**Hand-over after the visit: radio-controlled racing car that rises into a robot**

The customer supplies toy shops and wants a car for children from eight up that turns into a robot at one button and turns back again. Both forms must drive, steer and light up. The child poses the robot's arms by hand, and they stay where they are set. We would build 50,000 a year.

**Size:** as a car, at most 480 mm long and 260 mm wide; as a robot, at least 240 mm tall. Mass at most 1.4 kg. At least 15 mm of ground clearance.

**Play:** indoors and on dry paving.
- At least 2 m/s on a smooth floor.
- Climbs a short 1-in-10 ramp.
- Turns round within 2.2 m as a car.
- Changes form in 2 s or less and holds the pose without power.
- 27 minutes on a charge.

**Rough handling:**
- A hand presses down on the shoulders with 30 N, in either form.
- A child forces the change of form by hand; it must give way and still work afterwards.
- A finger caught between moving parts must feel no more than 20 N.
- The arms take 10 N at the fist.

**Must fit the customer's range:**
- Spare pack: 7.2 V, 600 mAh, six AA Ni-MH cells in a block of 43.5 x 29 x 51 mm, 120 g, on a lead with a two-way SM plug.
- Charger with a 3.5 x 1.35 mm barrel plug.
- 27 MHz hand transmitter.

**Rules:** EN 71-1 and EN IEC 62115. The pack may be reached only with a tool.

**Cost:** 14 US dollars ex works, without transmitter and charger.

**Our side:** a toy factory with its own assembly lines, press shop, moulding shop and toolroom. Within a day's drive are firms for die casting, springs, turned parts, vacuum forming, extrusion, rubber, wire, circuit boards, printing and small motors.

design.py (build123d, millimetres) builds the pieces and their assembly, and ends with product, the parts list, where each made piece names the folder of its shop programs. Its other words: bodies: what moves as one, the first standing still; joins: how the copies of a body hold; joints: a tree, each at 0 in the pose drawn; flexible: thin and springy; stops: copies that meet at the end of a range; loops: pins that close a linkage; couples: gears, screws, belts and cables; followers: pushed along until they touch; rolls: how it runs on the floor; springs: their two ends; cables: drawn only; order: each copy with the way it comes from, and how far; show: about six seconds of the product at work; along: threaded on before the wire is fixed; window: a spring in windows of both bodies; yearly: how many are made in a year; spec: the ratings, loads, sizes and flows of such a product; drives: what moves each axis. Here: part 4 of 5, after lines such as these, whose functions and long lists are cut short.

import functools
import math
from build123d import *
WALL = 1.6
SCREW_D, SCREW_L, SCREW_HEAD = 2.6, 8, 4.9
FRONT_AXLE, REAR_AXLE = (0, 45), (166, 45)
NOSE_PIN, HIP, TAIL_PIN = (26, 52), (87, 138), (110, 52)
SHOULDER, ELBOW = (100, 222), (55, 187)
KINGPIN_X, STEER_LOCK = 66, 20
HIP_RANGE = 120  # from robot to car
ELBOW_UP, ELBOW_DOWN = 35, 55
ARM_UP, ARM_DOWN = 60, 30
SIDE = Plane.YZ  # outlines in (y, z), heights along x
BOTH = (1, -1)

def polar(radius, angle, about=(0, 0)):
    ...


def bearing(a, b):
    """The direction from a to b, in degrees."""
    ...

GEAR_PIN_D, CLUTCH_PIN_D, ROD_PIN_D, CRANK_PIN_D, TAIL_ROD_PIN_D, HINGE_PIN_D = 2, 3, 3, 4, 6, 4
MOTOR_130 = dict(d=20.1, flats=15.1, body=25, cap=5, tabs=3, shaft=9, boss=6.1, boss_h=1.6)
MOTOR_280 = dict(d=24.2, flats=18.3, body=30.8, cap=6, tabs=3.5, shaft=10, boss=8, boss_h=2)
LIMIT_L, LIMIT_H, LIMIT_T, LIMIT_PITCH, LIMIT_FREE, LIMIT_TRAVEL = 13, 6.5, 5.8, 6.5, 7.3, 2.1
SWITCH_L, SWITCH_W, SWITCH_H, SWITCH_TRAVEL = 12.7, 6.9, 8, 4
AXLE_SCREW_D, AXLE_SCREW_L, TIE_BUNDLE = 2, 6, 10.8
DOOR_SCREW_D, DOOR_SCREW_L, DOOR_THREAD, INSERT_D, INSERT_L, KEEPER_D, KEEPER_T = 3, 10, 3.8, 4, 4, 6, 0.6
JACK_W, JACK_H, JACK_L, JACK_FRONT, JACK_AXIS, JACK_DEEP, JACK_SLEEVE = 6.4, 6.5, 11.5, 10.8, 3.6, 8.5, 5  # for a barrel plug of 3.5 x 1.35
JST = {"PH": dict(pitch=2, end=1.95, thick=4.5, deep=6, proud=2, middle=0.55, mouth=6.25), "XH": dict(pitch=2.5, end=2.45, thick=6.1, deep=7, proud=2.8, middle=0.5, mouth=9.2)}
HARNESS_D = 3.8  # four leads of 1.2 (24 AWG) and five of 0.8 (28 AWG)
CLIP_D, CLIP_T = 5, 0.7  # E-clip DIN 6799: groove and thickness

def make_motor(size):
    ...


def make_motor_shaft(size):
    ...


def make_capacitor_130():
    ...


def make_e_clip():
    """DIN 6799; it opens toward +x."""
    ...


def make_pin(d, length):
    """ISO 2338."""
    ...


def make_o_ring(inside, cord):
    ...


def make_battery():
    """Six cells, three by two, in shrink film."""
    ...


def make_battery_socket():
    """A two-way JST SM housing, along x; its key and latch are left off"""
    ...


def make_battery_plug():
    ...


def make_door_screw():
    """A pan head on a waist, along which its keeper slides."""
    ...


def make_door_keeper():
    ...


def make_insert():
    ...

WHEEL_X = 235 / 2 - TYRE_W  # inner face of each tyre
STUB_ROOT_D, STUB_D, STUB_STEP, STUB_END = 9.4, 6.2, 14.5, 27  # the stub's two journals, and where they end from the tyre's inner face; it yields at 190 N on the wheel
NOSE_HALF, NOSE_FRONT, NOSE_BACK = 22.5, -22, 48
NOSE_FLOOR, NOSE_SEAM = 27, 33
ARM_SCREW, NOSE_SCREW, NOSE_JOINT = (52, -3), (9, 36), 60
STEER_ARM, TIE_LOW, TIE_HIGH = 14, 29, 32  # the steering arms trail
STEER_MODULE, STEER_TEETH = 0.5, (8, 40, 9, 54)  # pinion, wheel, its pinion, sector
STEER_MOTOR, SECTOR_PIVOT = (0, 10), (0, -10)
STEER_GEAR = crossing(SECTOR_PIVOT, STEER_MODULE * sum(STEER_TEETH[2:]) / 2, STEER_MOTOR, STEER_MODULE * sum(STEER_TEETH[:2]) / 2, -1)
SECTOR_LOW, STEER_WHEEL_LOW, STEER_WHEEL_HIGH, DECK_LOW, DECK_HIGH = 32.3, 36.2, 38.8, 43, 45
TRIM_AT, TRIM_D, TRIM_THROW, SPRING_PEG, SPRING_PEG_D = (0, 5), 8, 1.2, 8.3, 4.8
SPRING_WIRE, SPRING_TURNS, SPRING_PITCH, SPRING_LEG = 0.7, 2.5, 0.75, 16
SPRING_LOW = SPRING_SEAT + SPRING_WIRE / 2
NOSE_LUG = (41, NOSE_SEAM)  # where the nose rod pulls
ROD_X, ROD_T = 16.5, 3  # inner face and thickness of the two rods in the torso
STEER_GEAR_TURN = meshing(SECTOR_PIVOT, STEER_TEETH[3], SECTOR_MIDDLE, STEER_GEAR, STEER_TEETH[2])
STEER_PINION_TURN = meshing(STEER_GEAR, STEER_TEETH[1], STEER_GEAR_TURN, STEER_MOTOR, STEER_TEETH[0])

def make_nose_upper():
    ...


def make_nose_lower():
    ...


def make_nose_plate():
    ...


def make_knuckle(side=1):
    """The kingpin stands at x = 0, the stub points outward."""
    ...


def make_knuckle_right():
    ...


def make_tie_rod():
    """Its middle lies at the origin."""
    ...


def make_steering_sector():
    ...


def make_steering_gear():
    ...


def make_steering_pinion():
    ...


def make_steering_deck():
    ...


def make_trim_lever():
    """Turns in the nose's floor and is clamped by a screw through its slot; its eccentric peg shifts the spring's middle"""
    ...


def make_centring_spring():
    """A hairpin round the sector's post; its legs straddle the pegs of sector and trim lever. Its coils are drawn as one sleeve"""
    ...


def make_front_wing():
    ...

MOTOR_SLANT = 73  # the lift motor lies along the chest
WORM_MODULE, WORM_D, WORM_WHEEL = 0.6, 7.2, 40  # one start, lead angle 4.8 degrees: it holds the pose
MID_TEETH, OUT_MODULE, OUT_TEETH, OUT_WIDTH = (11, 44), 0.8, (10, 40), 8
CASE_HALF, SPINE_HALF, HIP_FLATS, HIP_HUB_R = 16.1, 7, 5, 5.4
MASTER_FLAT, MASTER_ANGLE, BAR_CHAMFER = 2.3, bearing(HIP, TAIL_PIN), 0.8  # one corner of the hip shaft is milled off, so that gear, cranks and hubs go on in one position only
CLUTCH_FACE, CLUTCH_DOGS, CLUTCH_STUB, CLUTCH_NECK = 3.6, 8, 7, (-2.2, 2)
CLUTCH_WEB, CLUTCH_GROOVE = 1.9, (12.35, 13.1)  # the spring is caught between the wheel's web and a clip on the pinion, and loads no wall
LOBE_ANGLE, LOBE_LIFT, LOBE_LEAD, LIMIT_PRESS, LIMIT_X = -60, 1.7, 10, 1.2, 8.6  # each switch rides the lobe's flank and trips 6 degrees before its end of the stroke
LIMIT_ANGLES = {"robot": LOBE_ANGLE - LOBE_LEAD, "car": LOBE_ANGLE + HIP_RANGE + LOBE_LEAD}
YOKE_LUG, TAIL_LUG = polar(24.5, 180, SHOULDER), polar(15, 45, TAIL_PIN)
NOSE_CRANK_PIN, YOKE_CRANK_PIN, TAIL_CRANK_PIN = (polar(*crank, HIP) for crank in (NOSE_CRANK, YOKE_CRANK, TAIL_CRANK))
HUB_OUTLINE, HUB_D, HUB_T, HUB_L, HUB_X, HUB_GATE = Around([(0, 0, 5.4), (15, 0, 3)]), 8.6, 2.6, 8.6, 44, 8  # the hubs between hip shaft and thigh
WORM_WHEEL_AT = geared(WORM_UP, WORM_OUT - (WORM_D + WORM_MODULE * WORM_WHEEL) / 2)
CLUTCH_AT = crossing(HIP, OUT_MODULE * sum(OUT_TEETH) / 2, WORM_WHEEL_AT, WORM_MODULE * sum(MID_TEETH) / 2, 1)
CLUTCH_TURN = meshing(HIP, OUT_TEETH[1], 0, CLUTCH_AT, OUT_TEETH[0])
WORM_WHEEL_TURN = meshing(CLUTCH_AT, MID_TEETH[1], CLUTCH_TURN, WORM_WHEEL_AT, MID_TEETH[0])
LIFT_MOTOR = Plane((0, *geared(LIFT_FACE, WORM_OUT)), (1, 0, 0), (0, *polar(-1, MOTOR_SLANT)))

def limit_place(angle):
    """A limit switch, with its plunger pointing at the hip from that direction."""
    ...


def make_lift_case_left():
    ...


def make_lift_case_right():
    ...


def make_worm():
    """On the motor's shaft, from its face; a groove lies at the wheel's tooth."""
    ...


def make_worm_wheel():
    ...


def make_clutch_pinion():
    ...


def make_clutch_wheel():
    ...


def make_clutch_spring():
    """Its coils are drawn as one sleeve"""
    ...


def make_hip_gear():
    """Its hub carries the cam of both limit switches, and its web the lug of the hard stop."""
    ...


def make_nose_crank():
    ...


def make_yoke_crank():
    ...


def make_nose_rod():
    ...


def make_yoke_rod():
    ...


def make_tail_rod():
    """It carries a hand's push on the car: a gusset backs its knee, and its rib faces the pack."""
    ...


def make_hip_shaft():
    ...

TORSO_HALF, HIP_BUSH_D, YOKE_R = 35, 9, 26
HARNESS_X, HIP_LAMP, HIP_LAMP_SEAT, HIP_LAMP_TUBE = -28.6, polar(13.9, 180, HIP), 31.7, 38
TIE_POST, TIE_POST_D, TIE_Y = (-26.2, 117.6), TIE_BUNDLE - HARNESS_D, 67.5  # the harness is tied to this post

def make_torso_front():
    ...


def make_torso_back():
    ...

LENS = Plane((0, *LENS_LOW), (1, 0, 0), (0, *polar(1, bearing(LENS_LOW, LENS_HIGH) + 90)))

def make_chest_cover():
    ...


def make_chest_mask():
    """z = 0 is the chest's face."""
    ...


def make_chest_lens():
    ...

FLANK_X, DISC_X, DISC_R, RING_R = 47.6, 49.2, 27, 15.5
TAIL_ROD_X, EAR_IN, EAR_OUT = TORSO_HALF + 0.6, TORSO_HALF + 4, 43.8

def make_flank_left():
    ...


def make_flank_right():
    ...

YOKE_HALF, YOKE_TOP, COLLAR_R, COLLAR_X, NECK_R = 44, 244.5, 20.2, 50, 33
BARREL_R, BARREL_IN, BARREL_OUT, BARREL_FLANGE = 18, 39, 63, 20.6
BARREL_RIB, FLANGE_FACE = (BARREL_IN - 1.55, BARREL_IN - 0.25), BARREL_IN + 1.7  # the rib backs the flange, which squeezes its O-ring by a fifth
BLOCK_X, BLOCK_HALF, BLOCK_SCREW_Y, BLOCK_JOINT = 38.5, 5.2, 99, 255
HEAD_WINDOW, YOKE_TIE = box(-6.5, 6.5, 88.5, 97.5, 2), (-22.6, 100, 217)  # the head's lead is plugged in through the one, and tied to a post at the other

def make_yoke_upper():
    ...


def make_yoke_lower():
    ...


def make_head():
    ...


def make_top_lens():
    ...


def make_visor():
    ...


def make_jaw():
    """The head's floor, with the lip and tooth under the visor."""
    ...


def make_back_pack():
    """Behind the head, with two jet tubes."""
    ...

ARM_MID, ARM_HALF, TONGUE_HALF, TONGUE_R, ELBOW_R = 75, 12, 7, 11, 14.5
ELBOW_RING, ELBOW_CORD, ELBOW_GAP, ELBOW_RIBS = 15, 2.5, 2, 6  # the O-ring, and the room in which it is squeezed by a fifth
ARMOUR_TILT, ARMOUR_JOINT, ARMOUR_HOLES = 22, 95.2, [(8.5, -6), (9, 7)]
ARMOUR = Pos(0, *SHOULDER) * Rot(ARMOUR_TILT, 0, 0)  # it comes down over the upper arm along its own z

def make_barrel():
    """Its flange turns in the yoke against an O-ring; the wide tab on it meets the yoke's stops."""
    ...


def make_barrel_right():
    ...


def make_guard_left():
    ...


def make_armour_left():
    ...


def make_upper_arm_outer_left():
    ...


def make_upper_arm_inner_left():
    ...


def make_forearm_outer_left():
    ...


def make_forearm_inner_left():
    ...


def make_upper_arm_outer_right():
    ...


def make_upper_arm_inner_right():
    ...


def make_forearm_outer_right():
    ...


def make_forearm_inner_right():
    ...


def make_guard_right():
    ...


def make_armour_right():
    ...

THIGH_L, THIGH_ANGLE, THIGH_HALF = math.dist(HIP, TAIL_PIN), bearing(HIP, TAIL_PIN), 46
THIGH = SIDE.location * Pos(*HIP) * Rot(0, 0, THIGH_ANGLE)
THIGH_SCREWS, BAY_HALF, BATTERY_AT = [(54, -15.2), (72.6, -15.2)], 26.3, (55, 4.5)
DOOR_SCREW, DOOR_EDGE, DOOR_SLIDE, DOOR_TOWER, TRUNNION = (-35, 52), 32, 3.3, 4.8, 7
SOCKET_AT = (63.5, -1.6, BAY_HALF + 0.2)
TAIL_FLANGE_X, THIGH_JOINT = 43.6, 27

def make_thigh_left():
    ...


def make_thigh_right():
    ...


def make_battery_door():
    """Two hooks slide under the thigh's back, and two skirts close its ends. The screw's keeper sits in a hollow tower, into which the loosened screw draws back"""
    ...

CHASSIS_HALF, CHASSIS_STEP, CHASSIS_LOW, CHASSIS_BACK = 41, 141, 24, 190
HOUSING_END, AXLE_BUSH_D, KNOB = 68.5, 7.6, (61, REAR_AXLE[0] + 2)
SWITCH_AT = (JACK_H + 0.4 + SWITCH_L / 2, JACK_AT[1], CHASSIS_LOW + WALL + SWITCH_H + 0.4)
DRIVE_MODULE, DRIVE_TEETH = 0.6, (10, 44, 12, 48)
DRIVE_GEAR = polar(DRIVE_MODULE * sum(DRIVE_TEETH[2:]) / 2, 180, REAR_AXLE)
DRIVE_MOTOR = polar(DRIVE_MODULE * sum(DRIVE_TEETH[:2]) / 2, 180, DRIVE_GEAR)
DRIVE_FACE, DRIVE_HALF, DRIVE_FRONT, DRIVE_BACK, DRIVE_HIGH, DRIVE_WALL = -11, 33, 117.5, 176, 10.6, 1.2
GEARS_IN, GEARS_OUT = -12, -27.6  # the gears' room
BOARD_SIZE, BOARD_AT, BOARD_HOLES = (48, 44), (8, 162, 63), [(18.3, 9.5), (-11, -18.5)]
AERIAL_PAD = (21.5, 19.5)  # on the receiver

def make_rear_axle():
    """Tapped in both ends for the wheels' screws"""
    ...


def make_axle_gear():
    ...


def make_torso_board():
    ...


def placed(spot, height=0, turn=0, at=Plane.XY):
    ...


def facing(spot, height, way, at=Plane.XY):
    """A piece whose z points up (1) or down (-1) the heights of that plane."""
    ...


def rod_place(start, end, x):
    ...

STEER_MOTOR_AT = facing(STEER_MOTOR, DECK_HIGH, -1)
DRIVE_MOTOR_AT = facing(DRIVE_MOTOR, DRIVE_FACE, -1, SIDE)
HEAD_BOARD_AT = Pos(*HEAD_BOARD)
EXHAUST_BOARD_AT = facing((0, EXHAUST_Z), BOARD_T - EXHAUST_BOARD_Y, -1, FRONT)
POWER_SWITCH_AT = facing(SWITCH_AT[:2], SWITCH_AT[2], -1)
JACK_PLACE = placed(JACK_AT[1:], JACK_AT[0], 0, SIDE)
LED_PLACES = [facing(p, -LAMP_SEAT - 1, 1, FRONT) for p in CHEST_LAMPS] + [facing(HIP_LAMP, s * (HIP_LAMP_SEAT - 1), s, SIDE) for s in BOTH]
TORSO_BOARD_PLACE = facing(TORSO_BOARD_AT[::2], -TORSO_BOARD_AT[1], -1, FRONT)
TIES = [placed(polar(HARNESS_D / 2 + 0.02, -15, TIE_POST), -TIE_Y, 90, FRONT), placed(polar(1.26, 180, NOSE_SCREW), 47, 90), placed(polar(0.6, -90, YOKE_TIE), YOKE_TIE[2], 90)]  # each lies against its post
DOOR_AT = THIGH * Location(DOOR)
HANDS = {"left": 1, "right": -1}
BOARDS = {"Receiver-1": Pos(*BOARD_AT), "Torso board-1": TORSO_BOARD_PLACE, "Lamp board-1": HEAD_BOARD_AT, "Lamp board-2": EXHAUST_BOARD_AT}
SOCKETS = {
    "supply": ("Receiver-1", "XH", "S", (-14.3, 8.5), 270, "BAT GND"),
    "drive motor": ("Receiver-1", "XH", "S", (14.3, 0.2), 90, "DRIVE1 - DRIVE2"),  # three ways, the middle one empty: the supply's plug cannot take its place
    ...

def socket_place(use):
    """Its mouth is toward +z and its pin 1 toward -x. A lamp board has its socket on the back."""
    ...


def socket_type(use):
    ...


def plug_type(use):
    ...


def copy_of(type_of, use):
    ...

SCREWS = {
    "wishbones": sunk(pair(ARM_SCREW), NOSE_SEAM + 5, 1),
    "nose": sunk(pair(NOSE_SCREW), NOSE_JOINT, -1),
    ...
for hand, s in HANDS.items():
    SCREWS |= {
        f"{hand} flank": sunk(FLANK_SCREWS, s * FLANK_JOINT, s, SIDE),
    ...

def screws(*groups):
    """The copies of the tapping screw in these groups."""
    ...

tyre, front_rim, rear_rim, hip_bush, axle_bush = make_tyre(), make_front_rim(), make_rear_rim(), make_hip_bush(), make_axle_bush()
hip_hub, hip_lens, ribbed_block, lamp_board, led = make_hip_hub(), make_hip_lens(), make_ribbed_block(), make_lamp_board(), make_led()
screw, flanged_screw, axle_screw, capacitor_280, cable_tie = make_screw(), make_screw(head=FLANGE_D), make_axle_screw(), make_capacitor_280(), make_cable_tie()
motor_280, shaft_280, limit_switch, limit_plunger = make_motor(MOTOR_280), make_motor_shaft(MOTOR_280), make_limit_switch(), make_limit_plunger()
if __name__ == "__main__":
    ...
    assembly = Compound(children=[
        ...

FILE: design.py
        placed(DRIVE_GEAR, GEARS_OUT - 1.5, 0, SIDE) * make_pin(GEAR_PIN_D, 20),  # Drive gear pin-1
        placed(REAR_AXLE, 0, 0, SIDE) * make_axle_gear(),  # Axle gear-1
        placed(REAR_AXLE, 0, 0, SIDE) * make_rear_axle(),  # Rear axle-1
        *[facing(REAR_AXLE, s * (HOUSING_END + 0.2), s, SIDE) * axle_bush for s in BOTH],  # Axle bush
        *[facing(REAR_AXLE, s * WHEEL_X, s, SIDE) * rear_rim for s in BOTH],  # Rear rim
        *[facing(FRONT_AXLE, s * WHEEL_X, s, SIDE) * front_rim for s in BOTH],  # Front rim
        *[facing(axle, s * WHEEL_X, s, SIDE) * tyre for axle in (FRONT_AXLE, REAR_AXLE) for s in BOTH],  # Tyre
        THIGH * make_thigh_left(),  # Thigh left-1
        THIGH * make_thigh_right(),  # Thigh right-1
        DOOR_AT * make_battery_door(),  # Battery door-1
        placed(DOOR_SCREW, WALL, 0, DOOR_AT) * make_door_screw(),  # Door screw-1
        placed(DOOR_SCREW, 0, 0, DOOR_AT) * make_door_keeper(),  # Door keeper-1
        placed(DOOR_SCREW, -DOOR_TOWER, 0, DOOR_AT) * make_insert(),  # Door insert-1
        THIGH * Pos(*BATTERY_AT) * make_battery(),  # Battery-1
        THIGH * Pos(*SOCKET_AT) * make_battery_socket(),  # Battery socket-1
        THIGH * Pos(*SOCKET_AT) * make_battery_plug(),  # Battery plug-1
        placed(HIP, 0, MASTER_ANGLE, SIDE) * make_hip_shaft(),  # Hip shaft-1
        *[facing((0, 0), s * HUB_X, s, THIGH) * hip_hub for s in BOTH],  # Hip hub
        placed(HIP, 0, 0, SIDE) * make_hip_gear(),  # Hip gear-1
        placed(HIP, 0, 0, SIDE) * make_nose_crank(),  # Nose crank-1
        placed(HIP, 0, 0, SIDE) * make_yoke_crank(),  # Yoke crank-1
        *[facing((0, 0), s * (TORSO_HALF - 4), -s, THIGH) * hip_bush for s in BOTH],  # Hip bush
        rod_place(NOSE_CRANK_PIN, NOSE_LUG, -ROD_X - ROD_T) * make_nose_rod(),  # Nose rod-1
        rod_place(YOKE_CRANK_PIN, YOKE_LUG, ROD_X) * make_yoke_rod(),  # Yoke rod-1
        rod_place(TAIL_CRANK_PIN, TAIL_LUG, TAIL_ROD_X) * make_tail_rod(),  # Tail rod-1
        *[placed(spot, x, 0, SIDE) * make_pin(ROD_PIN_D, 8) for spot, x in ((NOSE_LUG, 0.8 - NOSE_HALF), (YOKE_LUG, ROD_X - 2.5))],  # Rod pin
        Location() * make_lift_case_left(),  # Lift case left-1
        Location() * make_lift_case_right(),  # Lift case right-1
        Location(LIFT_MOTOR) * make_worm(),  # Worm-1
        placed(WORM_WHEEL_AT, 0, WORM_WHEEL_TURN, SIDE) * make_worm_wheel(),  # Worm wheel-1
        placed(CLUTCH_AT, 0, CLUTCH_TURN, SIDE) * make_clutch_pinion(),  # Clutch pinion-1
        placed(CLUTCH_AT, 0, CLUTCH_TURN, SIDE) * make_clutch_wheel(),  # Clutch wheel-1
        placed(CLUTCH_AT, CLUTCH_FACE + CLUTCH_WEB, 0, SIDE) * make_clutch_spring(),  # Clutch spring-1
        placed(CLUTCH_AT, CLUTCH_GROOVE[1] - CLIP_T, 0, SIDE) * make_e_clip(),  # Clutch clip-1
        placed(WORM_WHEEL_AT, -15, 0, SIDE) * make_pin(GEAR_PIN_D, 30),  # Lift gear pin-1
        placed(CLUTCH_AT, -15, 0, SIDE) * make_pin(CLUTCH_PIN_D, 32),  # Clutch pin-1

        *[limit_place(angle) * limit_switch for angle in LIMIT_ANGLES.values()],  # Limit switch
        *[limit_place(angle) * Pos(0, -pressed, 0) * limit_plunger for angle, pressed in zip(LIMIT_ANGLES.values(), (LIMIT_PRESS, 0))],  # Limit plunger
        Location() * make_torso_front(),  # Torso front-1
        TORSO_BOARD_PLACE * make_torso_board(),  # Torso board-1
        *[place * cable_tie for place in TIES],  # Cable tie
        Location() * make_torso_back(),  # Torso back-1
        Location() * make_chest_cover(),  # Chest cover-1
        Location(LENS) * make_chest_mask(),  # Chest mask-1
        Location(LENS) * make_chest_lens(),  # Chest lens-1
        Location() * make_flank_left(),  # Flank left-1
        Location() * make_flank_right(),  # Flank right-1
        *[facing(HIP, s * (FLANK_X - 0.6), s, SIDE) * hip_lens for s in BOTH],  # Hip lens
        *[place * led for place in LED_PLACES],  # LED
        placed(NOSE_PIN, -37.5, 0, SIDE) * make_pin(HINGE_PIN_D, 75),  # Nose pin-1
        Location() * make_nose_upper(),  # Nose upper-1
        Location() * make_nose_lower(),  # Nose lower-1
        Location() * make_nose_plate(),  # Nose plate-1
        Location() * make_front_wing(),  # Front wing-1
        Pos(KINGPIN_X, 0) * make_knuckle(),  # Knuckle left-1
        Pos(-KINGPIN_X, 0) * make_knuckle_right(),  # Knuckle right-1
        Pos(0, STEER_ARM) * make_tie_rod(),  # Tie rod-1
        placed(SECTOR_PIVOT) * make_steering_sector(),  # Steering sector-1
        placed(STEER_GEAR, 0, STEER_GEAR_TURN) * make_steering_gear(),  # Steering gear-1
        placed(STEER_MOTOR, DECK_HIGH - MOTOR_130["shaft"], STEER_PINION_TURN) * make_steering_pinion(),  # Steering pinion-1
        *[placed(spot, NOSE_FLOOR + WALL - 0.4) * make_pin(GEAR_PIN_D, 16) for spot in (SECTOR_PIVOT, STEER_GEAR)],  # Steering pin
        Location() * make_steering_deck(),  # Steering deck-1
        STEER_MOTOR_AT * make_motor(MOTOR_130),  # Motor 130-1
        STEER_MOTOR_AT * make_motor_shaft(MOTOR_130),  # Rotor 130-1
        STEER_MOTOR_AT * make_capacitor_130(),  # Capacitor 130-1
        placed(TRIM_AT) * make_trim_lever(),  # Trim lever-1
        placed(SECTOR_PIVOT, SPRING_LOW) * make_centring_spring(),  # Centring spring-1
        placed(SHOULDER, -10, 0, SIDE) * make_pin(HINGE_PIN_D, 20),  # Shoulder pin-1
        Location() * make_yoke_upper(),  # Yoke upper-1
        Location() * make_yoke_lower(),  # Yoke lower-1
        *[Pos(s * BLOCK_X, 0) * ribbed_block for s in BOTH],  # Ribbed block
        Location() * make_head(),  # Head-1
        Location() * make_top_lens(),  # Top lens-1
        Location() * make_visor(),  # Visor-1
        Location() * make_jaw(),  # Jaw-1
        Location() * make_back_pack(),  # Back pack-1
        *[place * lamp_board for place in (HEAD_BOARD_AT, EXHAUST_BOARD_AT)],  # Lamp board
        Location() * make_barrel(),  # Barrel left-1
        Location() * make_barrel_right(),  # Barrel right-1
        Location() * make_upper_arm_inner_left(),  # Upper arm inner left-1
        Location() * make_upper_arm_outer_left(),  # Upper arm outer left-1
        Location() * make_upper_arm_inner_right(),  # Upper arm inner right-1
        Location() * make_upper_arm_outer_right(),  # Upper arm outer right-1
        ARMOUR * make_armour_left(),  # Armour left-1
        ARMOUR * make_armour_right(),  # Armour right-1
        Location() * make_forearm_inner_left(),  # Forearm inner left-1
        Location() * make_forearm_outer_left(),  # Forearm outer left-1
        Location() * make_forearm_inner_right(),  # Forearm inner right-1
        Location() * make_forearm_outer_right(),  # Forearm outer right-1
        Location() * make_guard_left(),  # Guard left-1
        Location() * make_guard_right(),  # Guard right-1
        *[placed(SHOULDER, s * (FLANGE_FACE + 0.75), 0, SIDE) * make_o_ring(2 * BARREL_R, 2) for s in BOTH],  # Shoulder ring
        *[placed(ELBOW, s * (ARM_MID + TONGUE_HALF + ELBOW_GAP / 2), 0, SIDE) * make_o_ring(ELBOW_RING, ELBOW_CORD) for s in BOTH],  # Elbow ring
        *[facing(FRONT_AXLE, s * (WHEEL_X + STUB_END), s, SIDE) * flanged_screw for s in BOTH],  # Wheel screw
        *[facing(REAR_AXLE, s * (WHEEL_X + STUB_END - 0.3), s, SIDE) * axle_screw for s in BOTH],  # Axle screw, nylon patch
        *[facing((s * KINGPIN_X, STEER_ARM), TIE_LOW - 0.3, -1) * flanged_screw for s in BOTH],  # Tie rod screw
        *[facing(TAIL_PIN, s * TAIL_FLANGE_X, s, SIDE) * flanged_screw for s in BOTH],  # Tail screw
        *[place * screw for places in SCREWS.values() for place in places],  # Screw
    ])

YELLOW, BLACK, BLUE, WHITE, RED = "#f5a000 plastic", "#1c1c1e plastic", "#1a1ab8 plastic", "#ecece4 plastic", "#b8241c plastic"
POM, NYLON, FILLED = "acetal (POM)", "PA6", "PA6-GF30"
X, Z = [1, 0, 0], [0, 0, 1]
LEFT, RIGHT, UP, DOWN, AHEAD, BEHIND = [1, 0, 0], [-1, 0, 0], [0, 0, 1], [0, 0, -1], [0, -1, 0], [0, 1, 0]


def made(material, finish, *names):
    return {name: {"folder": name.lower().replace(" ", "_"), "material": material, "finish": finish} for name in names}


def handed_names(*names):
    return [f"{name} {hand}" for name in names for hand in HANDS]


def one(*names):
    return [name if name.rsplit("-")[-1].isdigit() else name + "-1" for name in names]


def across(spot, x=0):
    """A point on an axis that runs across the car."""
    return [x, *spot]


def hinge(name, on, moves, at, axis=X, **more):
    return {"name": name, "type": "hinge", "on": on, "moves": moves, "at": list(at), "axis": list(axis), **more}


def geared_to(follows, drive, ratio, *between):
    return {"follows": follows, "drive": drive, "ratio": ratio, "between": one(*between)}


def put(copies, way=None, travel=30, **more):
    return {"put": [c if c[0] == "@" else one(c)[0] for c in ([copies] if isinstance(copies, str) else copies)], **({"from": list(way), "travel": travel} if way else {}), **more}


def group(name, *steps):
    return {"group": name, "steps": list(steps)}


FLANGED = {"bought": "flanged tapping screw 2.6 x 8, head 8", "material": "steel", "finish": "zinc steel", "grams": 0.7,
           "threads": [{"male": True, "d": SCREW_D, "pitch": -1.17, "from": [0, 0, 0], "to": [0, 0, -SCREW_L]}]}
MOTOR_NAMES = {280: "small brushed DC motor 280, 6 V, 9500 rpm, knurled shaft", 130: "small brushed DC motor 130, 6 V, 12500 rpm, knurled shaft"}  # the knurls aren't drawn
LIMIT_NAME, SWITCH_NAME = "long-stroke limit switch 13 x 6.5 x 5.8, 2.1 mm travel, switches at 0.7, 0.1 A 12 V, pins cropped", "slide switch SPDT 3 A, 12.7 x 6.9, 4 mm travel, lever 4"
JST_AMPS = {"PH": 2, "XH": 3}
LIFT_AXIS = [0, *polar(-1, MOTOR_SLANT)]
THIGH_BACKWARD = [0, *polar(1, THIGH_ANGLE + 90)]
LENS_OUT = list(LENS.z_dir)


def on_thigh(along, back, x):
    return tuple((THIGH * Pos(along, back, x)).position)


def cable(d, finish, **runs):
    """A cable through points on each body in turn; at each it heads the way that its two neighbours give."""
    points = [(body.replace("_", " "), Vector(*p)) for body, run in runs.items() for p in run]
    steps = [(b - a).normalized() / (b - a).length for (_, a), (_, b) in zip(points, points[1:])]
    ways = [steps[0], *(a + b for a, b in zip(steps, steps[1:])), steps[-1]]
    return {"d": d, "finish": finish, "through": [[body, [round(v, 1) for v in p], [round(v, 2) for v in way.normalized()]] for (body, p), way in zip(points, ways)]}


def twin(d, finish, apart, ends, starts=((), ()), **runs):
    """Two leads side by side, so far apart, each from its own start on the first body to its own end on the last; the second is the return."""
    bodies = list(runs)
    shifted = lambda s, start, end: {body: list(start) * (body == bodies[0]) + [tuple(Vector(*p) + Vector(*apart) * s / 2) for p in run] + list(end) * (body == bodies[-1]) for body, run in runs.items()}
    return [cable(d, colour, **shifted(s, start, end)) for s, colour, start, end in zip(BOTH, (finish, "black plastic"), starts, ends)]


def pins(use, *nets):
    """For each net, its lead's first two points as it leaves that plug; a number names the pin."""
    series, names = SOCKETS[use][1], SOCKETS[use][5].split()
    size, numbers = JST[series], [net if isinstance(net, int) else names.index(net) + 1 for net in nets]
    return [[tuple((socket_place(use) * Pos((k - (len(names) + 1) / 2) * size["pitch"], 0, size["deep"] + size["proud"] + out)).position) for out in (0, 1)] for k in numbers]


def into(leads):
    return [lead[::-1] for lead in leads]


def tags(place, *spots):
    """The ends of leads that are soldered to a bought part."""
    return [[tuple((place * Pos(*spot)).position)] for spot in spots]


def limit_pins(form):
    """The make contact (the middle pin) and the common (an end pin) of a limit switch."""
    return tags(limit_place(LIMIT_ANGLES[form]), *[(x, -2.6, LIMIT_T / 2 - 0.6) for x in (0, 5.08)])


def motor_tags(place, size, turn=1):
    return tags(place, *[(s * turn * size["d"] * 0.33, 0, 0.4 - size["body"] - size["tabs"]) for s in BOTH])


def led_pins(k, turn=1):
    """Anode and cathode."""
    return tags(LED_PLACES[k], *[(s * turn * 1.27, 0, -2.4 if k < 2 else -3.8) for s in BOTH])


def folded(y, top, runs, pitch=6.5, half=29):
    """The aerial's runs to and fro across the chassis."""
    run = [(half, 0), (half / 3, 0), (-half / 3, 0), (-half, 0), *[polar(pitch / 2, a, (-half, -pitch / 2)) for a in (135, 180, 225)]]
    return [(x * (-1) ** k, y, top - k * pitch + z) for k in range(runs) for x, z in run][1:-3]


SWITCH_ON, SWITCH_COMMON, SWITCH_OFF = tags(POWER_SWITCH_AT, *[(x, 0, -2.9) for x in (-4.7, 0, 4.7)])
JACK_PIN, JACK_RETURN = tags(JACK_PLACE, (0, 0, -2.7), (0, -JACK_SLEEVE, -2.7))


def sockets_on(*boards):
    return [copy_of(socket_type, use) for use, (board_name, *_) in SOCKETS.items() if board_name in boards]


def plugs_on(*boards):
    return [copy_of(plug_type, use) for use, (board_name, *_) in SOCKETS.items() if board_name in boards]


def plug_in(*uses):
    return [put(copy_of(plug_type, use), [round(v, 3) for v in Plane(socket_place(use)).z_dir], 6) for use in uses]


def arm_steps(hand, s, k):
    """One arm is built aside, from its guard inward."""
    out, inward = [s, 0, 0], [-s, 0, 0]
    return [
        group(f"{hand} upper", put(f"Upper arm inner {hand}"), put(f"Barrel {hand}", inward), put(screws(f"{hand} barrel"), out), put(f"Upper arm outer {hand}", out), put(screws(f"{hand} upper arm"), inward, 50)),
        group(f"{hand} arm", put(f"Forearm outer {hand}"), put(f"Guard {hand}", out), put(screws(f"{hand} guard"), inward), put(f"Elbow ring-{k}", inward), put(f"@{hand} upper", inward, 80),
              put(f"Forearm inner {hand}", inward, 50), put(screws(f"{hand} forearm"), inward, 50), put(f"Armour {hand}", across(polar(1, 90 + ARMOUR_TILT)), 60), put(screws(f"{hand} armour"), out),
              put(f"Shoulder ring-{k}", in_place="opened")),  # the O-ring is stretched over the barrel's flange
    ]


product = {
    "name": "RC transforming robot car",
    "yearly": 50000,
    "pieces": {
        **made("ABS", YELLOW, "Front rim", "Rear rim", "Nose plate", "Chest cover", "Head", "Jaw", "Back pack", "Exhaust", *handed_names("Armour", "Guard")),
        **made("ABS", BLACK, "Nose upper", "Nose lower", "Steering deck", "Torso front", "Torso back", "Chest mask", "Yoke upper", "Yoke lower", "Ribbed block", "Battery door", "Exhaust back",
               "Drive case upper", "Drive case lower", *handed_names("Chassis", "Thigh", "Flank", "Lift case", "Barrel", "Upper arm inner", "Upper arm outer", "Forearm inner", "Forearm outer")),
        **made("PP", BLACK, "Front wing", "Rear wing"),
        **made("TPE", "black rubber", "Tyre"),
        **made("PC", BLUE, "Chest lens", "Hip lens", "Top lens", "Visor", "Exhaust lens"),
        **made(POM, WHITE, *handed_names("Knuckle"), "Steering sector", "Steering pinion", "Worm", "Clutch wheel", "Hip gear", "Drive pinion", "Axle gear"),
        **made(POM, BLACK, "Hip bush", "Axle bush", "Trim lever"),
        **made(POM, RED, "Tie rod"),
        **made(NYLON, WHITE, "Steering gear", "Worm wheel", "Drive gear"),
        **made(FILLED, BLACK, "Nose rod", "Yoke rod", "Tail rod", "Nose crank", "Yoke crank", "Hip hub", "Clutch pinion"),
        **made("free-cutting steel 11SMnPb30", "nickel", "Hip shaft", "Rear axle"),
        **made("spring steel", "steel", "Clutch spring", "Centring spring"),
        **made("FR4", "green", "Receiver", "Torso board", "Lamp board"),
        "Screw": {"bought": f"TAPPING {SCREW_D}x{SCREW_L}", "finish": "blackened steel"},
        "Wheel screw": FLANGED, "Tie rod screw": FLANGED, "Tail screw": FLANGED,
        **{name: {"bought": f"ISO2338 {d}x{length}"} for name, d, length in (("Nose pin", HINGE_PIN_D, 75), ("Shoulder pin", HINGE_PIN_D, 20), ("Rod pin", ROD_PIN_D, 8),
                                                                             ("Lift gear pin", GEAR_PIN_D, 30), ("Clutch pin", CLUTCH_PIN_D, 32), ("Drive gear pin", GEAR_PIN_D, 20), ("Steering pin", GEAR_PIN_D, 16))},
        "Axle screw, nylon patch": {"bought": f"ISO7045 M{AXLE_SCREW_D}x{AXLE_SCREW_L}"},
        **{f"Capacitor {size}": {"bought": "axial ceramic capacitor 100 nF 50 V, leads cropped", "material": "ceramic", "finish": "#c89a3c plastic", "grams": 0.1} for size in MOTOR_NAMES},
        "Cable tie": {"bought": "cable tie 2.5 x 100, nylon, 80 N", "material": "pa66", "finish": "natural white nylon", "grams": 0.3, "flexible": True},
        "Clutch clip": {"bought": f"DIN6799 {CLIP_D}", "flexible": True},
        "Shoulder ring": {"bought": f"ORING {2 * BARREL_R}x2"},
        "Elbow ring": {"bought": f"ORING {ELBOW_RING}x{ELBOW_CORD}"},
        "LED": {"bought": "LED 3", "finish": BLUE},
        "Motor 280": {"bought": MOTOR_NAMES[280], "material": "steel", "finish": "zinc steel", "grams": 41.5},
        "Rotor 280": {"bought": MOTOR_NAMES[280], "material": "steel", "finish": "steel", "grams": 0.3},
        "Motor 130": {"bought": MOTOR_NAMES[130], "material": "steel", "finish": "zinc steel", "grams": 16.6},
        "Rotor 130": {"bought": MOTOR_NAMES[130], "material": "steel", "finish": "steel", "grams": 0.27},
        "Limit switch": {"bought": LIMIT_NAME, "material": "PBT", "finish": BLACK, "grams": 0.45},
        "Limit plunger": {"bought": LIMIT_NAME, "material": "PBT", "finish": RED, "grams": 0.02},
        "Power switch": {"bought": SWITCH_NAME, "material": "steel", "finish": "zinc steel", "grams": 1.54},
        "Switch lever": {"bought": SWITCH_NAME, "material": POM, "finish": BLACK, "grams": 0.3},
        **{f"Battery {half}": {"bought": "JST SM two-way connector pair, 3 A", "material": NYLON, "finish": BLACK, "grams": 0.4} for half in ("socket", "plug")},
        **{socket_type(use): {"bought": f"JST {socket_type(use).split()[1]} board socket, {JST_AMPS[series]} A", "material": "pa66", "finish": WHITE, "grams": round(0.06 + 0.07 * len(nets.split()), 2)} for use, (_, series, *_, nets) in SOCKETS.items()},
        **{plug_type(use): {"bought": f"JST {series} crimp plug, {len(nets.split())} ways, {JST_AMPS[series]} A", "material": "pa66", "finish": WHITE, "grams": round(0.02 + 0.06 * len(nets.split()), 2)} for use, (_, series, *_, nets) in SOCKETS.items()},
        "Charging socket": {"bought": "DC barrel socket 3.5 x 1.35, two tags, 12 V 1 A", "material": "PBT", "finish": BLACK, "grams": 0.57},
        "Door screw": {"bought": f"captive pan-head screw M{DOOR_SCREW_D} x {DOOR_SCREW_L}, thread {DOOR_THREAD} long", "material": "steel", "finish": "blackened steel", "grams": 0.7,
                       "threads": [{"male": True, "d": DOOR_SCREW_D, "pitch": 0.5, "from": [0, 0, DOOR_THREAD - DOOR_SCREW_L], "to": [0, 0, -DOOR_SCREW_L]}]},
        "Door keeper": {"bought": f"nylon retaining washer for M{DOOR_SCREW_D} captive screws, {KEEPER_D} x {KEEPER_T}", "material": "pa66", "finish": "natural white nylon", "grams": 0.02, "flexible": True},
        "Door insert": {"bought": f"INSERT M{DOOR_SCREW_D}x{INSERT_L}"},
        "Battery": {"bought": "Ni-MH battery pack 7.2 V 0.6 Ah, six AA cells, with its own thermal cut-out", "material": "steel", "finish": "#2c8a3c plastic", "grams": 120},
    },
    "bodies": {
        "chassis": one("Chassis left"),
        "switch lever": one("Switch lever"),
        "rear axle": one("Rear axle", "Axle gear", "Axle bush-1", "Axle bush-2", "Rear rim-1", "Rear rim-2", "Tyre-3", "Tyre-4", "Axle screw, nylon patch-1", "Axle screw, nylon patch-2"),
        "drive gear": one("Drive gear"),
        "drive rotor": one("Rotor 280-1", "Drive pinion"),
        "thigh": one("Thigh left", "Thigh right", "Battery door", "Battery", "Battery socket", "Battery plug", "Hip shaft", "Hip gear", "Nose crank", "Yoke crank", "Hip bush-1", "Hip bush-2", "Hip hub-1", "Hip hub-2",
                     "Door screw", "Door keeper", "Door insert", *screws("thigh")),
        "torso": one("Torso front", "Torso back", "Torso board", "Chest cover", "Chest mask", "Chest lens", "Flank left", "Flank right", "Hip lens-1", "Hip lens-2", "LED-1", "LED-2", "LED-3", "LED-4", "Nose pin",
                     "Lift case left", "Lift case right", "Motor 280-2", "Capacitor 280-2", "Lift gear pin", "Clutch pin", "Cable tie", "Limit switch-1", "Limit switch-2",
                     *sockets_on("Torso board-1"), *plugs_on("Torso board-1"), *screws("lift case", "ears", "torso", "torso board", "chest", "left flank", "right flank")),
        "clutch": one("Clutch pinion", "Clutch wheel", "Clutch spring", "Clutch clip"),
        "worm wheel": one("Worm wheel"),
        "lift rotor": one("Rotor 280-2", "Worm"),
        "robot plunger": ["Limit plunger-1"],
        "car plunger": ["Limit plunger-2"],
        "tail rod": one("Tail rod"),
        "nose rod": one("Nose rod"),
        "yoke rod": one("Yoke rod"),
        "nose": one("Nose upper", "Nose lower", "Nose plate", "Front wing", "Steering deck", "Motor 130", "Capacitor 130", "Steering pin-1", "Steering pin-2", "Rod pin-1", "Trim lever", "Centring spring", "Cable tie-2",
                    *screws("wishbones", "nose", "nose plate", "front wing", "deck", "trim")),  # the trim lever is drawn clamped in its middle, not as a joint
        "left knuckle": one("Knuckle left", "Wheel screw-1", "Tie rod screw-1"),
        "right knuckle": one("Knuckle right", "Wheel screw-2", "Tie rod screw-2"),
        "left wheel": ["Front rim-1", "Tyre-1"],
        "right wheel": ["Front rim-2", "Tyre-2"],
        "tie rod": one("Tie rod"),
        "sector": one("Steering sector"),
        "steering gear": one("Steering gear"),
        "steering rotor": one("Rotor 130", "Steering pinion"),
        "yoke": one("Yoke upper", "Yoke lower", "Shoulder pin", "Rod pin-2", "Ribbed block-1", "Ribbed block-2", "Head", "Top lens", "Visor", "Jaw", "Back pack", "Lamp board-1",
                    "Shoulder ring-1", "Shoulder ring-2", "Cable tie-3", *sockets_on("Lamp board-1"), *plugs_on("Lamp board-1"), *screws("yoke", "blocks", "head", "head board", "back pack")),
        **{f"{hand} upper arm": one(*[f"{name} {hand}" for name in ("Barrel", "Upper arm inner", "Upper arm outer", "Armour")], *screws(f"{hand} barrel", f"{hand} armour", f"{hand} upper arm")) for hand in HANDS},
        **{f"{hand} forearm": one(*[f"{name} {hand}" for name in ("Forearm inner", "Forearm outer", "Guard")], f"Elbow ring-{k}", *screws(f"{hand} guard", f"{hand} forearm")) for k, hand in enumerate(HANDS, 1)},
    },
    "joins": [[*one(a, b), "glue"] for a, b in (
        ("Limit switch-1", "Lift case left"), ("Limit switch-2", "Lift case left"), ("Hip lens-1", "Flank left"), ("Hip lens-2", "Flank right"),
        ("LED-1", "Torso front"), ("LED-2", "Torso front"), ("LED-3", "Torso front"), ("LED-4", "Torso front"), ("Battery socket", "Thigh left"))] + [[*one(a, b), "press"] for a, b in (
        ("Tyre-1", "Front rim-1"), ("Tyre-2", "Front rim-2"), ("Tyre-3", "Rear rim-1"), ("Tyre-4", "Rear rim-2"),  # each tyre's beads are stretched onto its rim
        ("Drive pinion", "Rotor 280-1"), ("Worm", "Rotor 280-2"), ("Steering pinion", "Rotor 130"), ("Door insert", "Thigh right"), ("Door keeper", "Battery door"),
        *[(copy_of(plug_type, use), copy_of(socket_type, use)) for use in SOCKETS])] + [[*one(a, b), "solder"] for a, b in (
        *[(socket, board_name) for board_name in BOARDS for socket in sockets_on(board_name)],
        ("Capacitor 280-1", "Motor 280-1"), ("Capacitor 280-2", "Motor 280-2"), ("Capacitor 130", "Motor 130"))] + [
        [*one("Cable tie-1", "Torso front"), "tie"], [*one("Cable tie-2", "Nose lower"), "tie"], [*one("Cable tie-3", "Yoke lower"), "tie"], [*one("Clutch clip", "Clutch pinion"), "snap"]],
    "joints": [
        hinge("drive", "chassis", "rear axle", across(REAR_AXLE)),
        hinge("drive gear", "chassis", "drive gear", across(DRIVE_GEAR, GEARS_IN)),
        hinge("drive rotor", "chassis", "drive rotor", across(DRIVE_MOTOR, DRIVE_FACE)),
        {"name": "power", "type": "slide", "on": "chassis", "moves": "switch lever", "at": list(SWITCH_AT), "axis": X, "range": [0, SWITCH_TRAVEL]},
        hinge("tail", "chassis", "thigh", across(TAIL_PIN)),
        hinge("hip", "thigh", "torso", across(HIP), range=[-HIP_RANGE, 0]),  # the limit switches end the range; 1.5 degrees on, the hip gear's lug meets its stop in the gearbox, or the yoke the battery door
        hinge("nose", "torso", "nose", across(NOSE_PIN)),
        hinge("yoke", "torso", "yoke", across(SHOULDER)),
        hinge("tail rod", "chassis", "tail rod", across(TAIL_LUG, TAIL_ROD_X + ROD_T / 2)),
        hinge("nose rod", "thigh", "nose rod", across(NOSE_CRANK_PIN, -ROD_X - ROD_T / 2)),
        hinge("yoke rod", "thigh", "yoke rod", across(YOKE_CRANK_PIN, ROD_X + ROD_T / 2)),
        hinge("clutch", "torso", "clutch", across(CLUTCH_AT)),  # the wheel ratchets over the pinion's dogs when a hand forces the hip; the two are drawn as one body
        hinge("worm wheel", "torso", "worm wheel", across(WORM_WHEEL_AT)),
        hinge("lift rotor", "torso", "lift rotor", LIFT_MOTOR.origin, LIFT_AXIS),
        *[{"name": f"{form} limit", "type": "slide", "on": "torso", "moves": f"{form} plunger", "at": across(polar(HIP_HUB_R + 1, angle, HIP), LIMIT_X + LIMIT_T / 2), "axis": across(polar(1, angle)),
           "range": [-pressed, LIMIT_TRAVEL - pressed]} for (form, angle), pressed in zip(LIMIT_ANGLES.items(), (LIMIT_PRESS, 0))],
        hinge("steer", "nose", "left knuckle", (KINGPIN_X, *FRONT_AXLE), Z, range=[-STEER_LOCK, STEER_LOCK]),
        hinge("right kingpin", "nose", "right knuckle", (-KINGPIN_X, *FRONT_AXLE), Z),
        hinge("tie rod", "left knuckle", "tie rod", (KINGPIN_X, STEER_ARM, TIE_HIGH), Z),
        hinge("sector", "nose", "sector", (*SECTOR_PIVOT, SECTOR_LOW), Z),
        hinge("steering gear", "nose", "steering gear", (*STEER_GEAR, SECTOR_LOW), Z),
        hinge("steering rotor", "nose", "steering rotor", (*STEER_MOTOR, DECK_HIGH), Z),
        *[hinge(f"{hand} wheel", f"{hand} knuckle", f"{hand} wheel", across(FRONT_AXLE, s * (WHEEL_X + STUB_END / 2))) for hand, s in HANDS.items()],
        # The arms are set by hand, and held by O-rings of 50 Shore that are squeezed by a fifth. A shoulder's is greased and holds 0.28 N m;
        # an elbow's runs dry, presses with 38 N and holds 0.25 N m (0.07 if grease strays there), where the forearm's weight asks 0.011
        *[hinge(f"{hand} shoulder", "yoke", f"{hand} upper arm", across(SHOULDER, s * YOKE_HALF), range=[-ARM_UP, ARM_DOWN], holds_by=one(f"Shoulder ring-{k}", f"Barrel {hand}"))
          for k, (hand, s) in enumerate(HANDS.items(), 1)],
        *[hinge(f"{hand} elbow", f"{hand} upper arm", f"{hand} forearm", across(ELBOW, s * ARM_MID), range=[-ELBOW_UP, ELBOW_DOWN], holds_by=one(f"Elbow ring-{k}", f"Upper arm outer {hand}"))
          for k, (hand, s) in enumerate(HANDS.items(), 1)],
    ],
    "stops": [
        *[{"joint": "steer", "at": end, "between": one("Tie rod", "Nose lower")} for end in (-STEER_LOCK, STEER_LOCK)],
        *[{"joint": f"{hand} shoulder", "at": end, "between": one(f"Barrel {hand}", "Yoke upper")} for hand in HANDS for end in (-ARM_UP, ARM_DOWN)],
        *[{"joint": f"{hand} elbow", "at": end, "between": one(f"Forearm outer {hand}", f"Upper arm outer {hand}")} for hand in HANDS for end in (-ELBOW_UP, ELBOW_DOWN)],
    ],
    "loops": [
        {"between": ["tail rod", "torso"], "at": across(TAIL_CRANK_PIN, TAIL_ROD_X + ROD_T / 2), "axis": X},
        {"between": ["nose rod", "nose"], "at": across(NOSE_LUG, -ROD_X - ROD_T / 2), "axis": X},
        {"between": ["yoke rod", "yoke"], "at": across(YOKE_LUG, ROD_X + ROD_T / 2), "axis": X},
        {"between": ["tie rod", "right knuckle"], "at": [-KINGPIN_X, STEER_ARM, TIE_HIGH], "axis": Z},
        {"between": ["tie rod", "sector"], "at": [0, STEER_ARM, (TIE_LOW + TIE_HIGH) / 2], "axis": Z, "type": "slot", "along": BEHIND},
    ],
    "couples": [  # all teeth, pins, bushes and kingpins run in silicone grease
        geared_to("drive gear", "drive", -DRIVE_TEETH[3] / DRIVE_TEETH[2], "Drive gear", "Axle gear"),
        geared_to("drive rotor", "drive gear", -DRIVE_TEETH[1] / DRIVE_TEETH[0], "Drive pinion", "Drive gear"),
        geared_to("clutch", "hip", OUT_TEETH[1] / OUT_TEETH[0], "Clutch pinion", "Hip gear"),
        geared_to("worm wheel", "clutch", -MID_TEETH[1] / MID_TEETH[0], "Worm wheel", "Clutch wheel"),
        geared_to("lift rotor", "worm wheel", -WORM_WHEEL, "Worm", "Worm wheel"),
        geared_to("steering gear", "sector", -STEER_TEETH[3] / STEER_TEETH[2], "Steering gear", "Steering sector"),
        geared_to("steering rotor", "steering gear", -STEER_TEETH[1] / STEER_TEETH[0], "Steering pinion", "Steering gear"),
    ],
    "followers": [{"joint": f"{form} limit", "between": one(f"Limit plunger-{k}", "Hip gear"), "toward": -1} for k, form in enumerate(("robot", "car"), 1)],
    "springs": [{"copy": "Centring spring-1", "window": True,
                 "from": ["nose", [-(SPRING_PEG_D + SPRING_WIRE) / 2, SECTOR_PIVOT[1] + SPRING_LEG, SPRING_LOW]],
                 "to": ["sector", [(SPRING_PEG_D + SPRING_WIRE) / 2, SECTOR_PIVOT[1] + SPRING_PEG, SPRING_LOW + SPRING_TURNS * SPRING_PITCH]]}],
    # Supply: the pack gives 7.2 V, 1.3 A on average and 2.9 A at most, through its thermal cut-out, its keyed plug, the power switch and the receiver's plug (3 A each), a 2 A resettable fuse and a MOSFET against reversal.
    # 3.3 V, 12 mA comes from the receiver's regulator. With the power switch off, the pack is joined to the charging socket and to nothing else.
    # Drive motor: 2.2 A at stall (2.8 ohm, and 0.5 of pack, fuses and leads); a 4 A MOSFET bridge that is off between directions, behind a 1.1 A resettable fuse, by its own twin lead and a three-way 3 A plug. Each motor has a capacitor across its tags.
    # Lift and steering motors: one bridge each of a DRV8411, limited to 1.33 and 0.6 A, by the harness, the torso board and 2 A plugs. The lift never runs together with the drive.
    # After 0.3 s at a lock the controller holds the steering with two fifths of the voltage: 0.32 A and 20 N mm at the kingpin, against the spring's 19.5 less friction.
    # It brakes the lift as soon as a limit switch closes (both reach its inputs by the harness), 7.4 degrees before the hard stop, and the lift runs on for 4.4 at most.
    # It reads the lift's current, and turns the lift back if that passes 0.5 A as the torso rises or 0.2 A as it sinks (0.5 and 0.2 N m; 16 and 17 N on a finger near the hip, before the motor's run-on) after the start, or if no switch closes in 3 s.
    # One MOSFET switches all lamps. The hand transmitter, the charger and the controller's program aren't drawn
    "cables": [
        *twin(1.2, "red plastic", (1.3, 0, 0), [[on_thigh(52.5, -1.6, x)] for x in (29.9, 28.3)], thigh=[on_thigh(38, 9, 25.5), on_thigh(38, 9, 26.5), on_thigh(40.6, 11.9, 31.6), on_thigh(46.6, 16.4, 31.3), on_thigh(54.9, 19.1, 29.8), on_thigh(59.9, 11, 30.5), on_thigh(57.1, 8.1, 31.5), on_thigh(46.1, 7.3, 31.8), on_thigh(43.1, 4.2, 30), on_thigh(45.1, -1.3, 28.2), on_thigh(50.3, -2.3, 28.6)]),  # pack to its plug, with slack to lift it out
        cable(HARNESS_D, "black plastic", chassis=[*pins("harness start", 5)[0], (-27.4, 150.9, 65.2), (-30.8, 142, 62.2), (-28.2, 131, 58.8), (-26.4, 121, 58.2), (-27.5, 113.5, 62)],
              thigh=[on_thigh(73, 3.8, -29.4), on_thigh(63.4, 4.6, -31.6), on_thigh(54.1, 4.1, -31.9), on_thigh(41.6, 6, -29.2), on_thigh(26, 10, HARNESS_X)],
              torso=[(-29.6, 95.6, 149.6), (-30.1, 91.4, 150.5), (-29.1, 80.6, 145.3), (-26.8, 78.2, 138.6), (-23.3, 78.2, 130.1), (-20.4, 75, 121.4), (-21, TIE_Y, 116.2), (-20.8, 59.2, 115.6)]),  # harness of nine leads, pin for pin, drawn as one
        cable(1.2, "red plastic", thigh=[on_thigh(73.5, -0.6, 29), on_thigh(76, -0.6, 29)], chassis=[(27.3, 109.3, 55.5), (23.2, 113.6, 51.6), (16.1, 116.6, 45.5), (13.3, 113.8, 40.8), *SWITCH_COMMON]),  # socket to switch; the pack's leads run through plug and socket
        cable(1.2, "black plastic", thigh=[on_thigh(73.5, -2.4, 29), on_thigh(76, -2.4, 29)], chassis=[(22.8, 107.3, 56.2), (19.7, 109.6, 54.6), (5, 112.6, 50.3), (-4.1, 115.4, 45.2), (-7.1, 115, 38.2), (-5.2, 113.2, 33.5), *JACK_RETURN]),  # socket to the charging socket's sleeve
        cable(1, "red plastic", chassis=[*SWITCH_OFF, (15.3, 111.3, 38), (10, 111.1, 38.8), (2.4, 111, 38.6), (0.1, 111.1, 38.1), *JACK_PIN]),  # switch to the charging socket's pin
        cable(1.2, "red plastic", chassis=[*SWITCH_ON, (8.1, 113.7, 40.4), (5.8, 116.2, 43.5), (1.3, 115.6, 54.2), (-4.4, 121.8, 58.5), (-7.4, 141, 59), (-7.2, 168, 59.4), (-11.2, 177.7, 61.2), (-19.4, 181.3, 63.2), (-24.3, 177.5, 65.8), (-21.9, 172.4, 67.1), *pins("supply", "BAT")[0][::-1]]),  # switch to receiver
        cable(1.2, "black plastic", chassis=[*JACK_RETURN, (-7.1, 112.6, 32.7), (-10.2, 115, 39.3), (-9.3, 115.4, 48), (-8.3, 116.6, 55.6), (-8.1, 120.2, 58.3), (-9, 141, 58.7), (-9.4, 167.3, 58.6), (-11.9, 178.5, 59.7), (-22.2, 181.3, 61.8), (-27.1, 175.1, 65.4), (-23.6, 170, 67.1), *pins("supply", "GND")[0][::-1]]),  # sleeve to receiver
        *twin(1.2, "yellow plastic", (0, -1.4, 0), [[(24, 128.4, 49.8), *motor_tags(DRIVE_MOTOR_AT, MOTOR_280)[1]], [(24.3, 134.8, 49.4), *motor_tags(DRIVE_MOTOR_AT, MOTOR_280)[0]]], pins("drive motor", "DRIVE1", "DRIVE2"),
              chassis=[(38.4, 161.1, 64.9), (38.3, 159.9, 62.2), (36.1, 158.3, 59.6), (30.8, 155.2, 59.1), (25.8, 146.4, 60.6), (24.4, 136, 60.3), (24.5, DRIVE_MOTOR[0], 55)]),  # drive motor
        *twin(0.8, "blue plastic", (0.9, 0, 0), into(pins("exhaust end", "LAMP+", "LAMP-")), pins("exhaust start", "LAMP+", "LAMP-"),
              chassis=[(38.3, 152.2, 62.9), (36.2, 152.3, 59), (26.5, 154.6, 61.1), (13.7, 171.8, 60.1), (3.3, 183, 61.6), (0, CHASSIS_BACK - 1, 63), (-2.2, 193.6, 62.2), (-7.3, 199.2, 56.3), (-7, 203, 47), (3.3, 203.3, 45.6), (10.5, 200.9, 53.8), (8.5, 196.5, 62.7), (2.4, 196.6, 64.8)]),  # exhaust lamps, with a loop to plug them by
        cable(1, "white plastic", chassis=[*tags(Pos(*BOARD_AT), AERIAL_PAD)[0], (29, 182.2, 61.6), (27, 183.9, 58.7), (21.9, 186, 57), *folded(186.4, 57.5, 4)]),  # aerial, 265 long, its end open
        *twin(1.2, "yellow plastic", (0, 1.4, 0), [motor_tags(Location(LIFT_MOTOR), MOTOR_280)[0], [(6, 70.6, 204.2), (-2.6, 71, 203.8), *motor_tags(Location(LIFT_MOTOR), MOTOR_280)[1]]], pins("lift motor", "LIFT2", "LIFT1"),
              torso=[(9.2, 66, 104.9), (15, 69, 110.3), (19.3, 68, 120.1), (19.2, 65.8, 132.1), (18.7, 61.9, 149.7), (18.4, 62.9, 175), (19.5, 67.3, 194.6), (16.8, 69.8, 201.9), (12.8, 71.3, 203.1)]),  # lift motor
        *twin(0.8, "white plastic", (-0.9, 0, 0), [[(7.4, 95.2, 125.2), *limit_pins("robot")[0]], [(7.5, 98.3, 126.6), *limit_pins("robot")[1]]], pins("limits", "ROBOT", 2),
              torso=[(-10.2, 65.5, 105.4), (-3, 72.3, 111.3), (1.8, 80, 114.1), (2.6, 94, 118.1), (2.3, 104.3, 125.3), (2.1, 109.2, 133.4), (2.6, 105.3, 138.3), (3.4, 101.3, 136), (4.6, 99.3, 130.7)]),  # robot limit
        *twin(0.8, "white plastic", (-0.9, 0, 0), [[(7.7, 95.1, 151.3), *limit_pins("car")[0]], [(7.5, 91.6, 153.1), *limit_pins("car")[1]]], pins("limits", "CAR", 4),
              torso=[(-6.1, 65.6, 105.5), (0.9, 72.4, 111.2), (5.4, 80, 114.1), (6.2, 94, 118.1), (6, 104.4, 125.2), (6.6, 108.3, 134), (6.3, 105.4, 137.9), (5.8, 101.7, 141.2), (5.7, 98.2, 147.5)]),  # car limit
        *twin(1, "green plastic", (1.1, 0, 0), [[(4.2, 15.6, 73.4), *motor_tags(STEER_MOTOR_AT, MOTOR_130)[0]], [(-3.4, 16.2, 73.4), *motor_tags(STEER_MOTOR_AT, MOTOR_130)[1]]], pins("steering motor", "STEER1", "STEER2"),
              torso=[(0, 53.5, 93)], nose=[(-0.3, 55.5, 63.3), (-0.4, 50.8, 59.4), (0.4, 45.8, 56), (3.2, 39.4, 53.7), (3.6, NOSE_SCREW[1], 47), (3.4, 33.4, 41.6), (2.7, 25.3, 41.9), (2.3, 21.6, 49.1), (2.4, 21.7, 61.6), (1.7, 20.5, 69.9)]),  # steering motor, under the nose pin
        *twin(0.8, "blue plastic", (-0.9, 0, 0), led_pins(0, -1), pins("single lamps", "CHEST2", 6), torso=[(7, 63.5, 116.3), (7, 60.5, 122.6), (6.9, 54.3, 127.2), (6.6, 49.5, 135), (6.5, 49.1, 145)]),  # left chest lamp
        *twin(0.8, "blue plastic", (-0.9, 0, 0), led_pins(1, -1), pins("single lamps", "CHEST1", 4), torso=[(2.9, 63.5, 116.4), (2.1, 60.5, 122.5), (0, 54.2, 127), (-3.9, 49.4, 135), (-6.2, 49.1, 145)]),  # right chest lamp

        *twin(0.8, "blue plastic", (0, 0.9, 0), led_pins(2), pins("single lamps", "HIP2", 8), torso=[(12.8, 63.5, 114.1), (18.5, 65.5, 117.4), (22.3, 68.3, 125), (23.4, 71.7, 133.6), (25, 72.5, 136.2)]),  # left hip lamp
        *twin(0.8, "blue plastic", (0, -0.9, 0), led_pins(3, -1), pins("single lamps", "HIP1", 2), torso=[(-2.4, 63.7, 115.8), (-6, 61.6, 121.6), (-11.9, 56.5, 124.4), (-19.1, 57, 127.8), (-22.3, 63.9, 133.1), (-24.8, 70.3, 136.8)]),  # right hip lamp
        *twin(0.8, "blue plastic", (-0.9, 0, 0), into(pins("head end", "LAMP+", "LAMP-")), pins("head start", "LAMP+", "LAMP-"),
              torso=[(-12.4, 63.6, 115.1), (-15.8, 63.6, 119.6), (-18.2, 61.2, 124.8), (-18.8, 61.7, 134.2), (-18.6, 68.1, 149.9), (-18.6, 76.1, 163.1), (-21.1, 82.4, 187.3)],
              yoke=[(-22.7, 90.2, 204.2), (-22.1, 93.8, 209.7), (YOKE_TIE[0], 94.6, YOKE_TIE[2]), (-23.3, 94.6, 226.6), (-21.6, 103.9, 233.4), (-19, 115.1, 229.1), (-15.9, 115.1, 215.9), (-14.1, 102, 209.8), (-14.1, 88, 216), (-10.7, 85.1, 228.8), (-3.5, 90, 236.7)]),  # head lamps, with a loop to plug them by
    ],
    "rolls": {"along": AHEAD, "wheels": [["drive", "Tyre-3", "Tyre-4"], ["left wheel", "Tyre-1"], ["right wheel", "Tyre-2"]], "driven_by": "drive"},
    "drives": [
        {"joint": "drive", "by": ["Motor 280-1", "Rotor 280-1"], "rated": 0.03, "peak": 0.19, "speed": 3200},
        {"joint": "hip", "by": ["Motor 280-2", "Rotor 280-2"], "rated": 0.45, "peak": 1.3, "speed": 85},  # the peak is set by the bridge's current limit; the clutch slips above it, when a hand forces the hip
        {"joint": "steer", "by": ["Motor 130-1", "Rotor 130-1"], "rated": 0.012, "peak": 0.03, "speed": 200},  # 0.8 mN m at the motor, 17.6 to 1 at the kingpin
    ],
    "order": [
        group("drive motor", put(["Motor 280-1", "Rotor 280-1"]), put("Capacitor 280-1", LEFT), put("Drive pinion", RIGHT)),
        group("drive train", put("Drive gear"), put("Drive gear pin", RIGHT), put("Axle gear", RIGHT), put("@drive motor", LEFT)),
        *[group(board_name, put(board_name), put(sockets_on(board_name), way, 10)) for board_name, way in zip(BOARDS, (UP, BEHIND, DOWN, AHEAD))],
        group("drive", put("Drive case lower"), put("@drive train", UP, 40), put("Drive case upper", UP), put(screws("drive case"), UP),
              put("@Receiver-1", UP), put(screws("receiver"), UP), *plug_in("drive motor", "exhaust start")),
        group("lift motor", put(["Motor 280-2", "Rotor 280-2"]), put("Capacitor 280-2", [-v for v in LIFT_AXIS]), put("Worm", LIFT_AXIS)),
        group("clutch", put("Clutch pinion"), put("Clutch wheel", LEFT), put("Clutch spring", LEFT), put("Clutch clip", AHEAD), put("Worm wheel", across(polar(1, bearing(CLUTCH_AT, WORM_WHEEL_AT))))),
        group("nose link", put("Nose crank"), put("Nose rod", LEFT), put("Rod pin-1", LEFT)),
        group("yoke link", put("Yoke crank"), put("Yoke rod", RIGHT)),
        group("lift", put("Lift case left"), put(["Limit switch-1", "Limit plunger-1"], RIGHT), put(["Limit switch-2", "Limit plunger-2"], RIGHT), put(["Lift gear pin", "Clutch pin"], RIGHT, 40),
              put("@clutch", RIGHT, 40), put("Hip gear", RIGHT, 40), put("@lift motor", RIGHT, 40), put("Lift case right", RIGHT, 40), put(screws("lift case"), RIGHT, 40),
              put("Hip shaft", LEFT, 100), put("@nose link", RIGHT, 40), put("@yoke link", LEFT, 40), put("Hip bush-1", LEFT), put("Hip bush-2", RIGHT)),
        group("torso", put("Torso front"), put(["LED-1", "LED-2"], BEHIND, 60), put("LED-3", path=[[-8, 0, 0], [0, 30, 0]]), put("LED-4", path=[[8, 0, 0], [0, 30, 0]]),
              put("@Torso board-1", BEHIND, 50), put(screws("torso board"), BEHIND, 50), *plug_in("single lamps", "head start", "harness end"), put("Cable tie", in_place="tied"),
              put("@lift", BEHIND, 90), put(screws("ears"), BEHIND, 70), *plug_in("lift motor", "limits"),
              put("Torso back", BEHIND, 100), put(screws("torso"), BEHIND, 70)),  # the harness's plug passes through its slot in the back
        group("thigh left", put("Thigh left"), put(["Battery socket", "Battery plug"], RIGHT, 50)),  # the plug comes on the pack's lead, and is pushed in with the pack
        group("thigh right", put("Thigh right"), put("Door insert", THIGH_BACKWARD)),
        group("door", put("Battery door"), put("Door keeper", [-v for v in THIGH_BACKWARD])),
        group("bonnet", put("Nose upper"), put("Nose plate", UP), put(screws("nose plate"), DOWN, 60)),
        group("steering motor", put(["Motor 130", "Rotor 130"]), put("Capacitor 130", UP), put("Steering pinion", DOWN)),
        group("steering", put("Nose lower"), put("Trim lever", DOWN), put(screws("trim"), DOWN), put(["Steering pin-1", "Steering pin-2"], UP), put("Centring spring", UP), put("Tie rod", UP, 40), put("Steering sector", UP, 40),
              put("Steering gear", UP, 40), put("Steering deck", UP), put(screws("deck"), UP), put("@steering motor", UP), put("Cable tie-2", in_place="tied"),
              put(handed_names("Knuckle"), UP, 40), put(["Tie rod screw-1", "Tie rod screw-2"], DOWN)),
        *[group(f"{hand} flank", put(f"Flank {hand}"), put(f"Hip lens-{k}", [s, 0, 0])) for k, (hand, s) in enumerate(HANDS.items(), 1)],
        *[step for k, (hand, s) in enumerate(HANDS.items(), 1) for step in arm_steps(hand, s, k)],
        group("head", put("Jaw"), put("@Lamp board-1", UP), put(screws("head board"), UP), put("Visor", path=[[0, -0.5, 8], [0, 0, 30]]), put("Top lens", UP), put("Head", UP)),
        group("chest", put("Chest cover"), put("Chest mask", [-v for v in LENS_OUT], 60), put("Chest lens", [-v for v in LENS_OUT], 60)),
        *[group(f"wheel {k}", put(rim), put(f"Tyre-{k}", [s, 0, 0], 60)) for k, (rim, s) in enumerate((("Front rim-1", 1), ("Front rim-2", -1), ("Rear rim-1", 1), ("Rear rim-2", -1)), 1)],
        # The body is built on its left half and wired while it lies open. Battery socket, switch, charging socket and supply plug come as one soldered loom
        put("Chassis left"), put("@drive", RIGHT, 80), put("@torso", UP, 120), put("Tail rod", LEFT, 40), put("Hip hub-1", LEFT), put("Hip hub-2", RIGHT), put("@thigh left", LEFT, 70),
        put(["Power switch", "Switch lever"], RIGHT, 50), put("Charging socket", RIGHT, 50), *plug_in("supply", "harness start"),
        put("Chassis right", RIGHT, 80), put(screws("chassis"), RIGHT, 80), put("@thigh right", RIGHT, 100), put(screws("thigh"), RIGHT, 100), put("Tail screw-1", LEFT), put("Tail screw-2", RIGHT),
        put("Axle bush-1", LEFT), put("Axle bush-2", RIGHT), put("Rear axle", LEFT, 180),
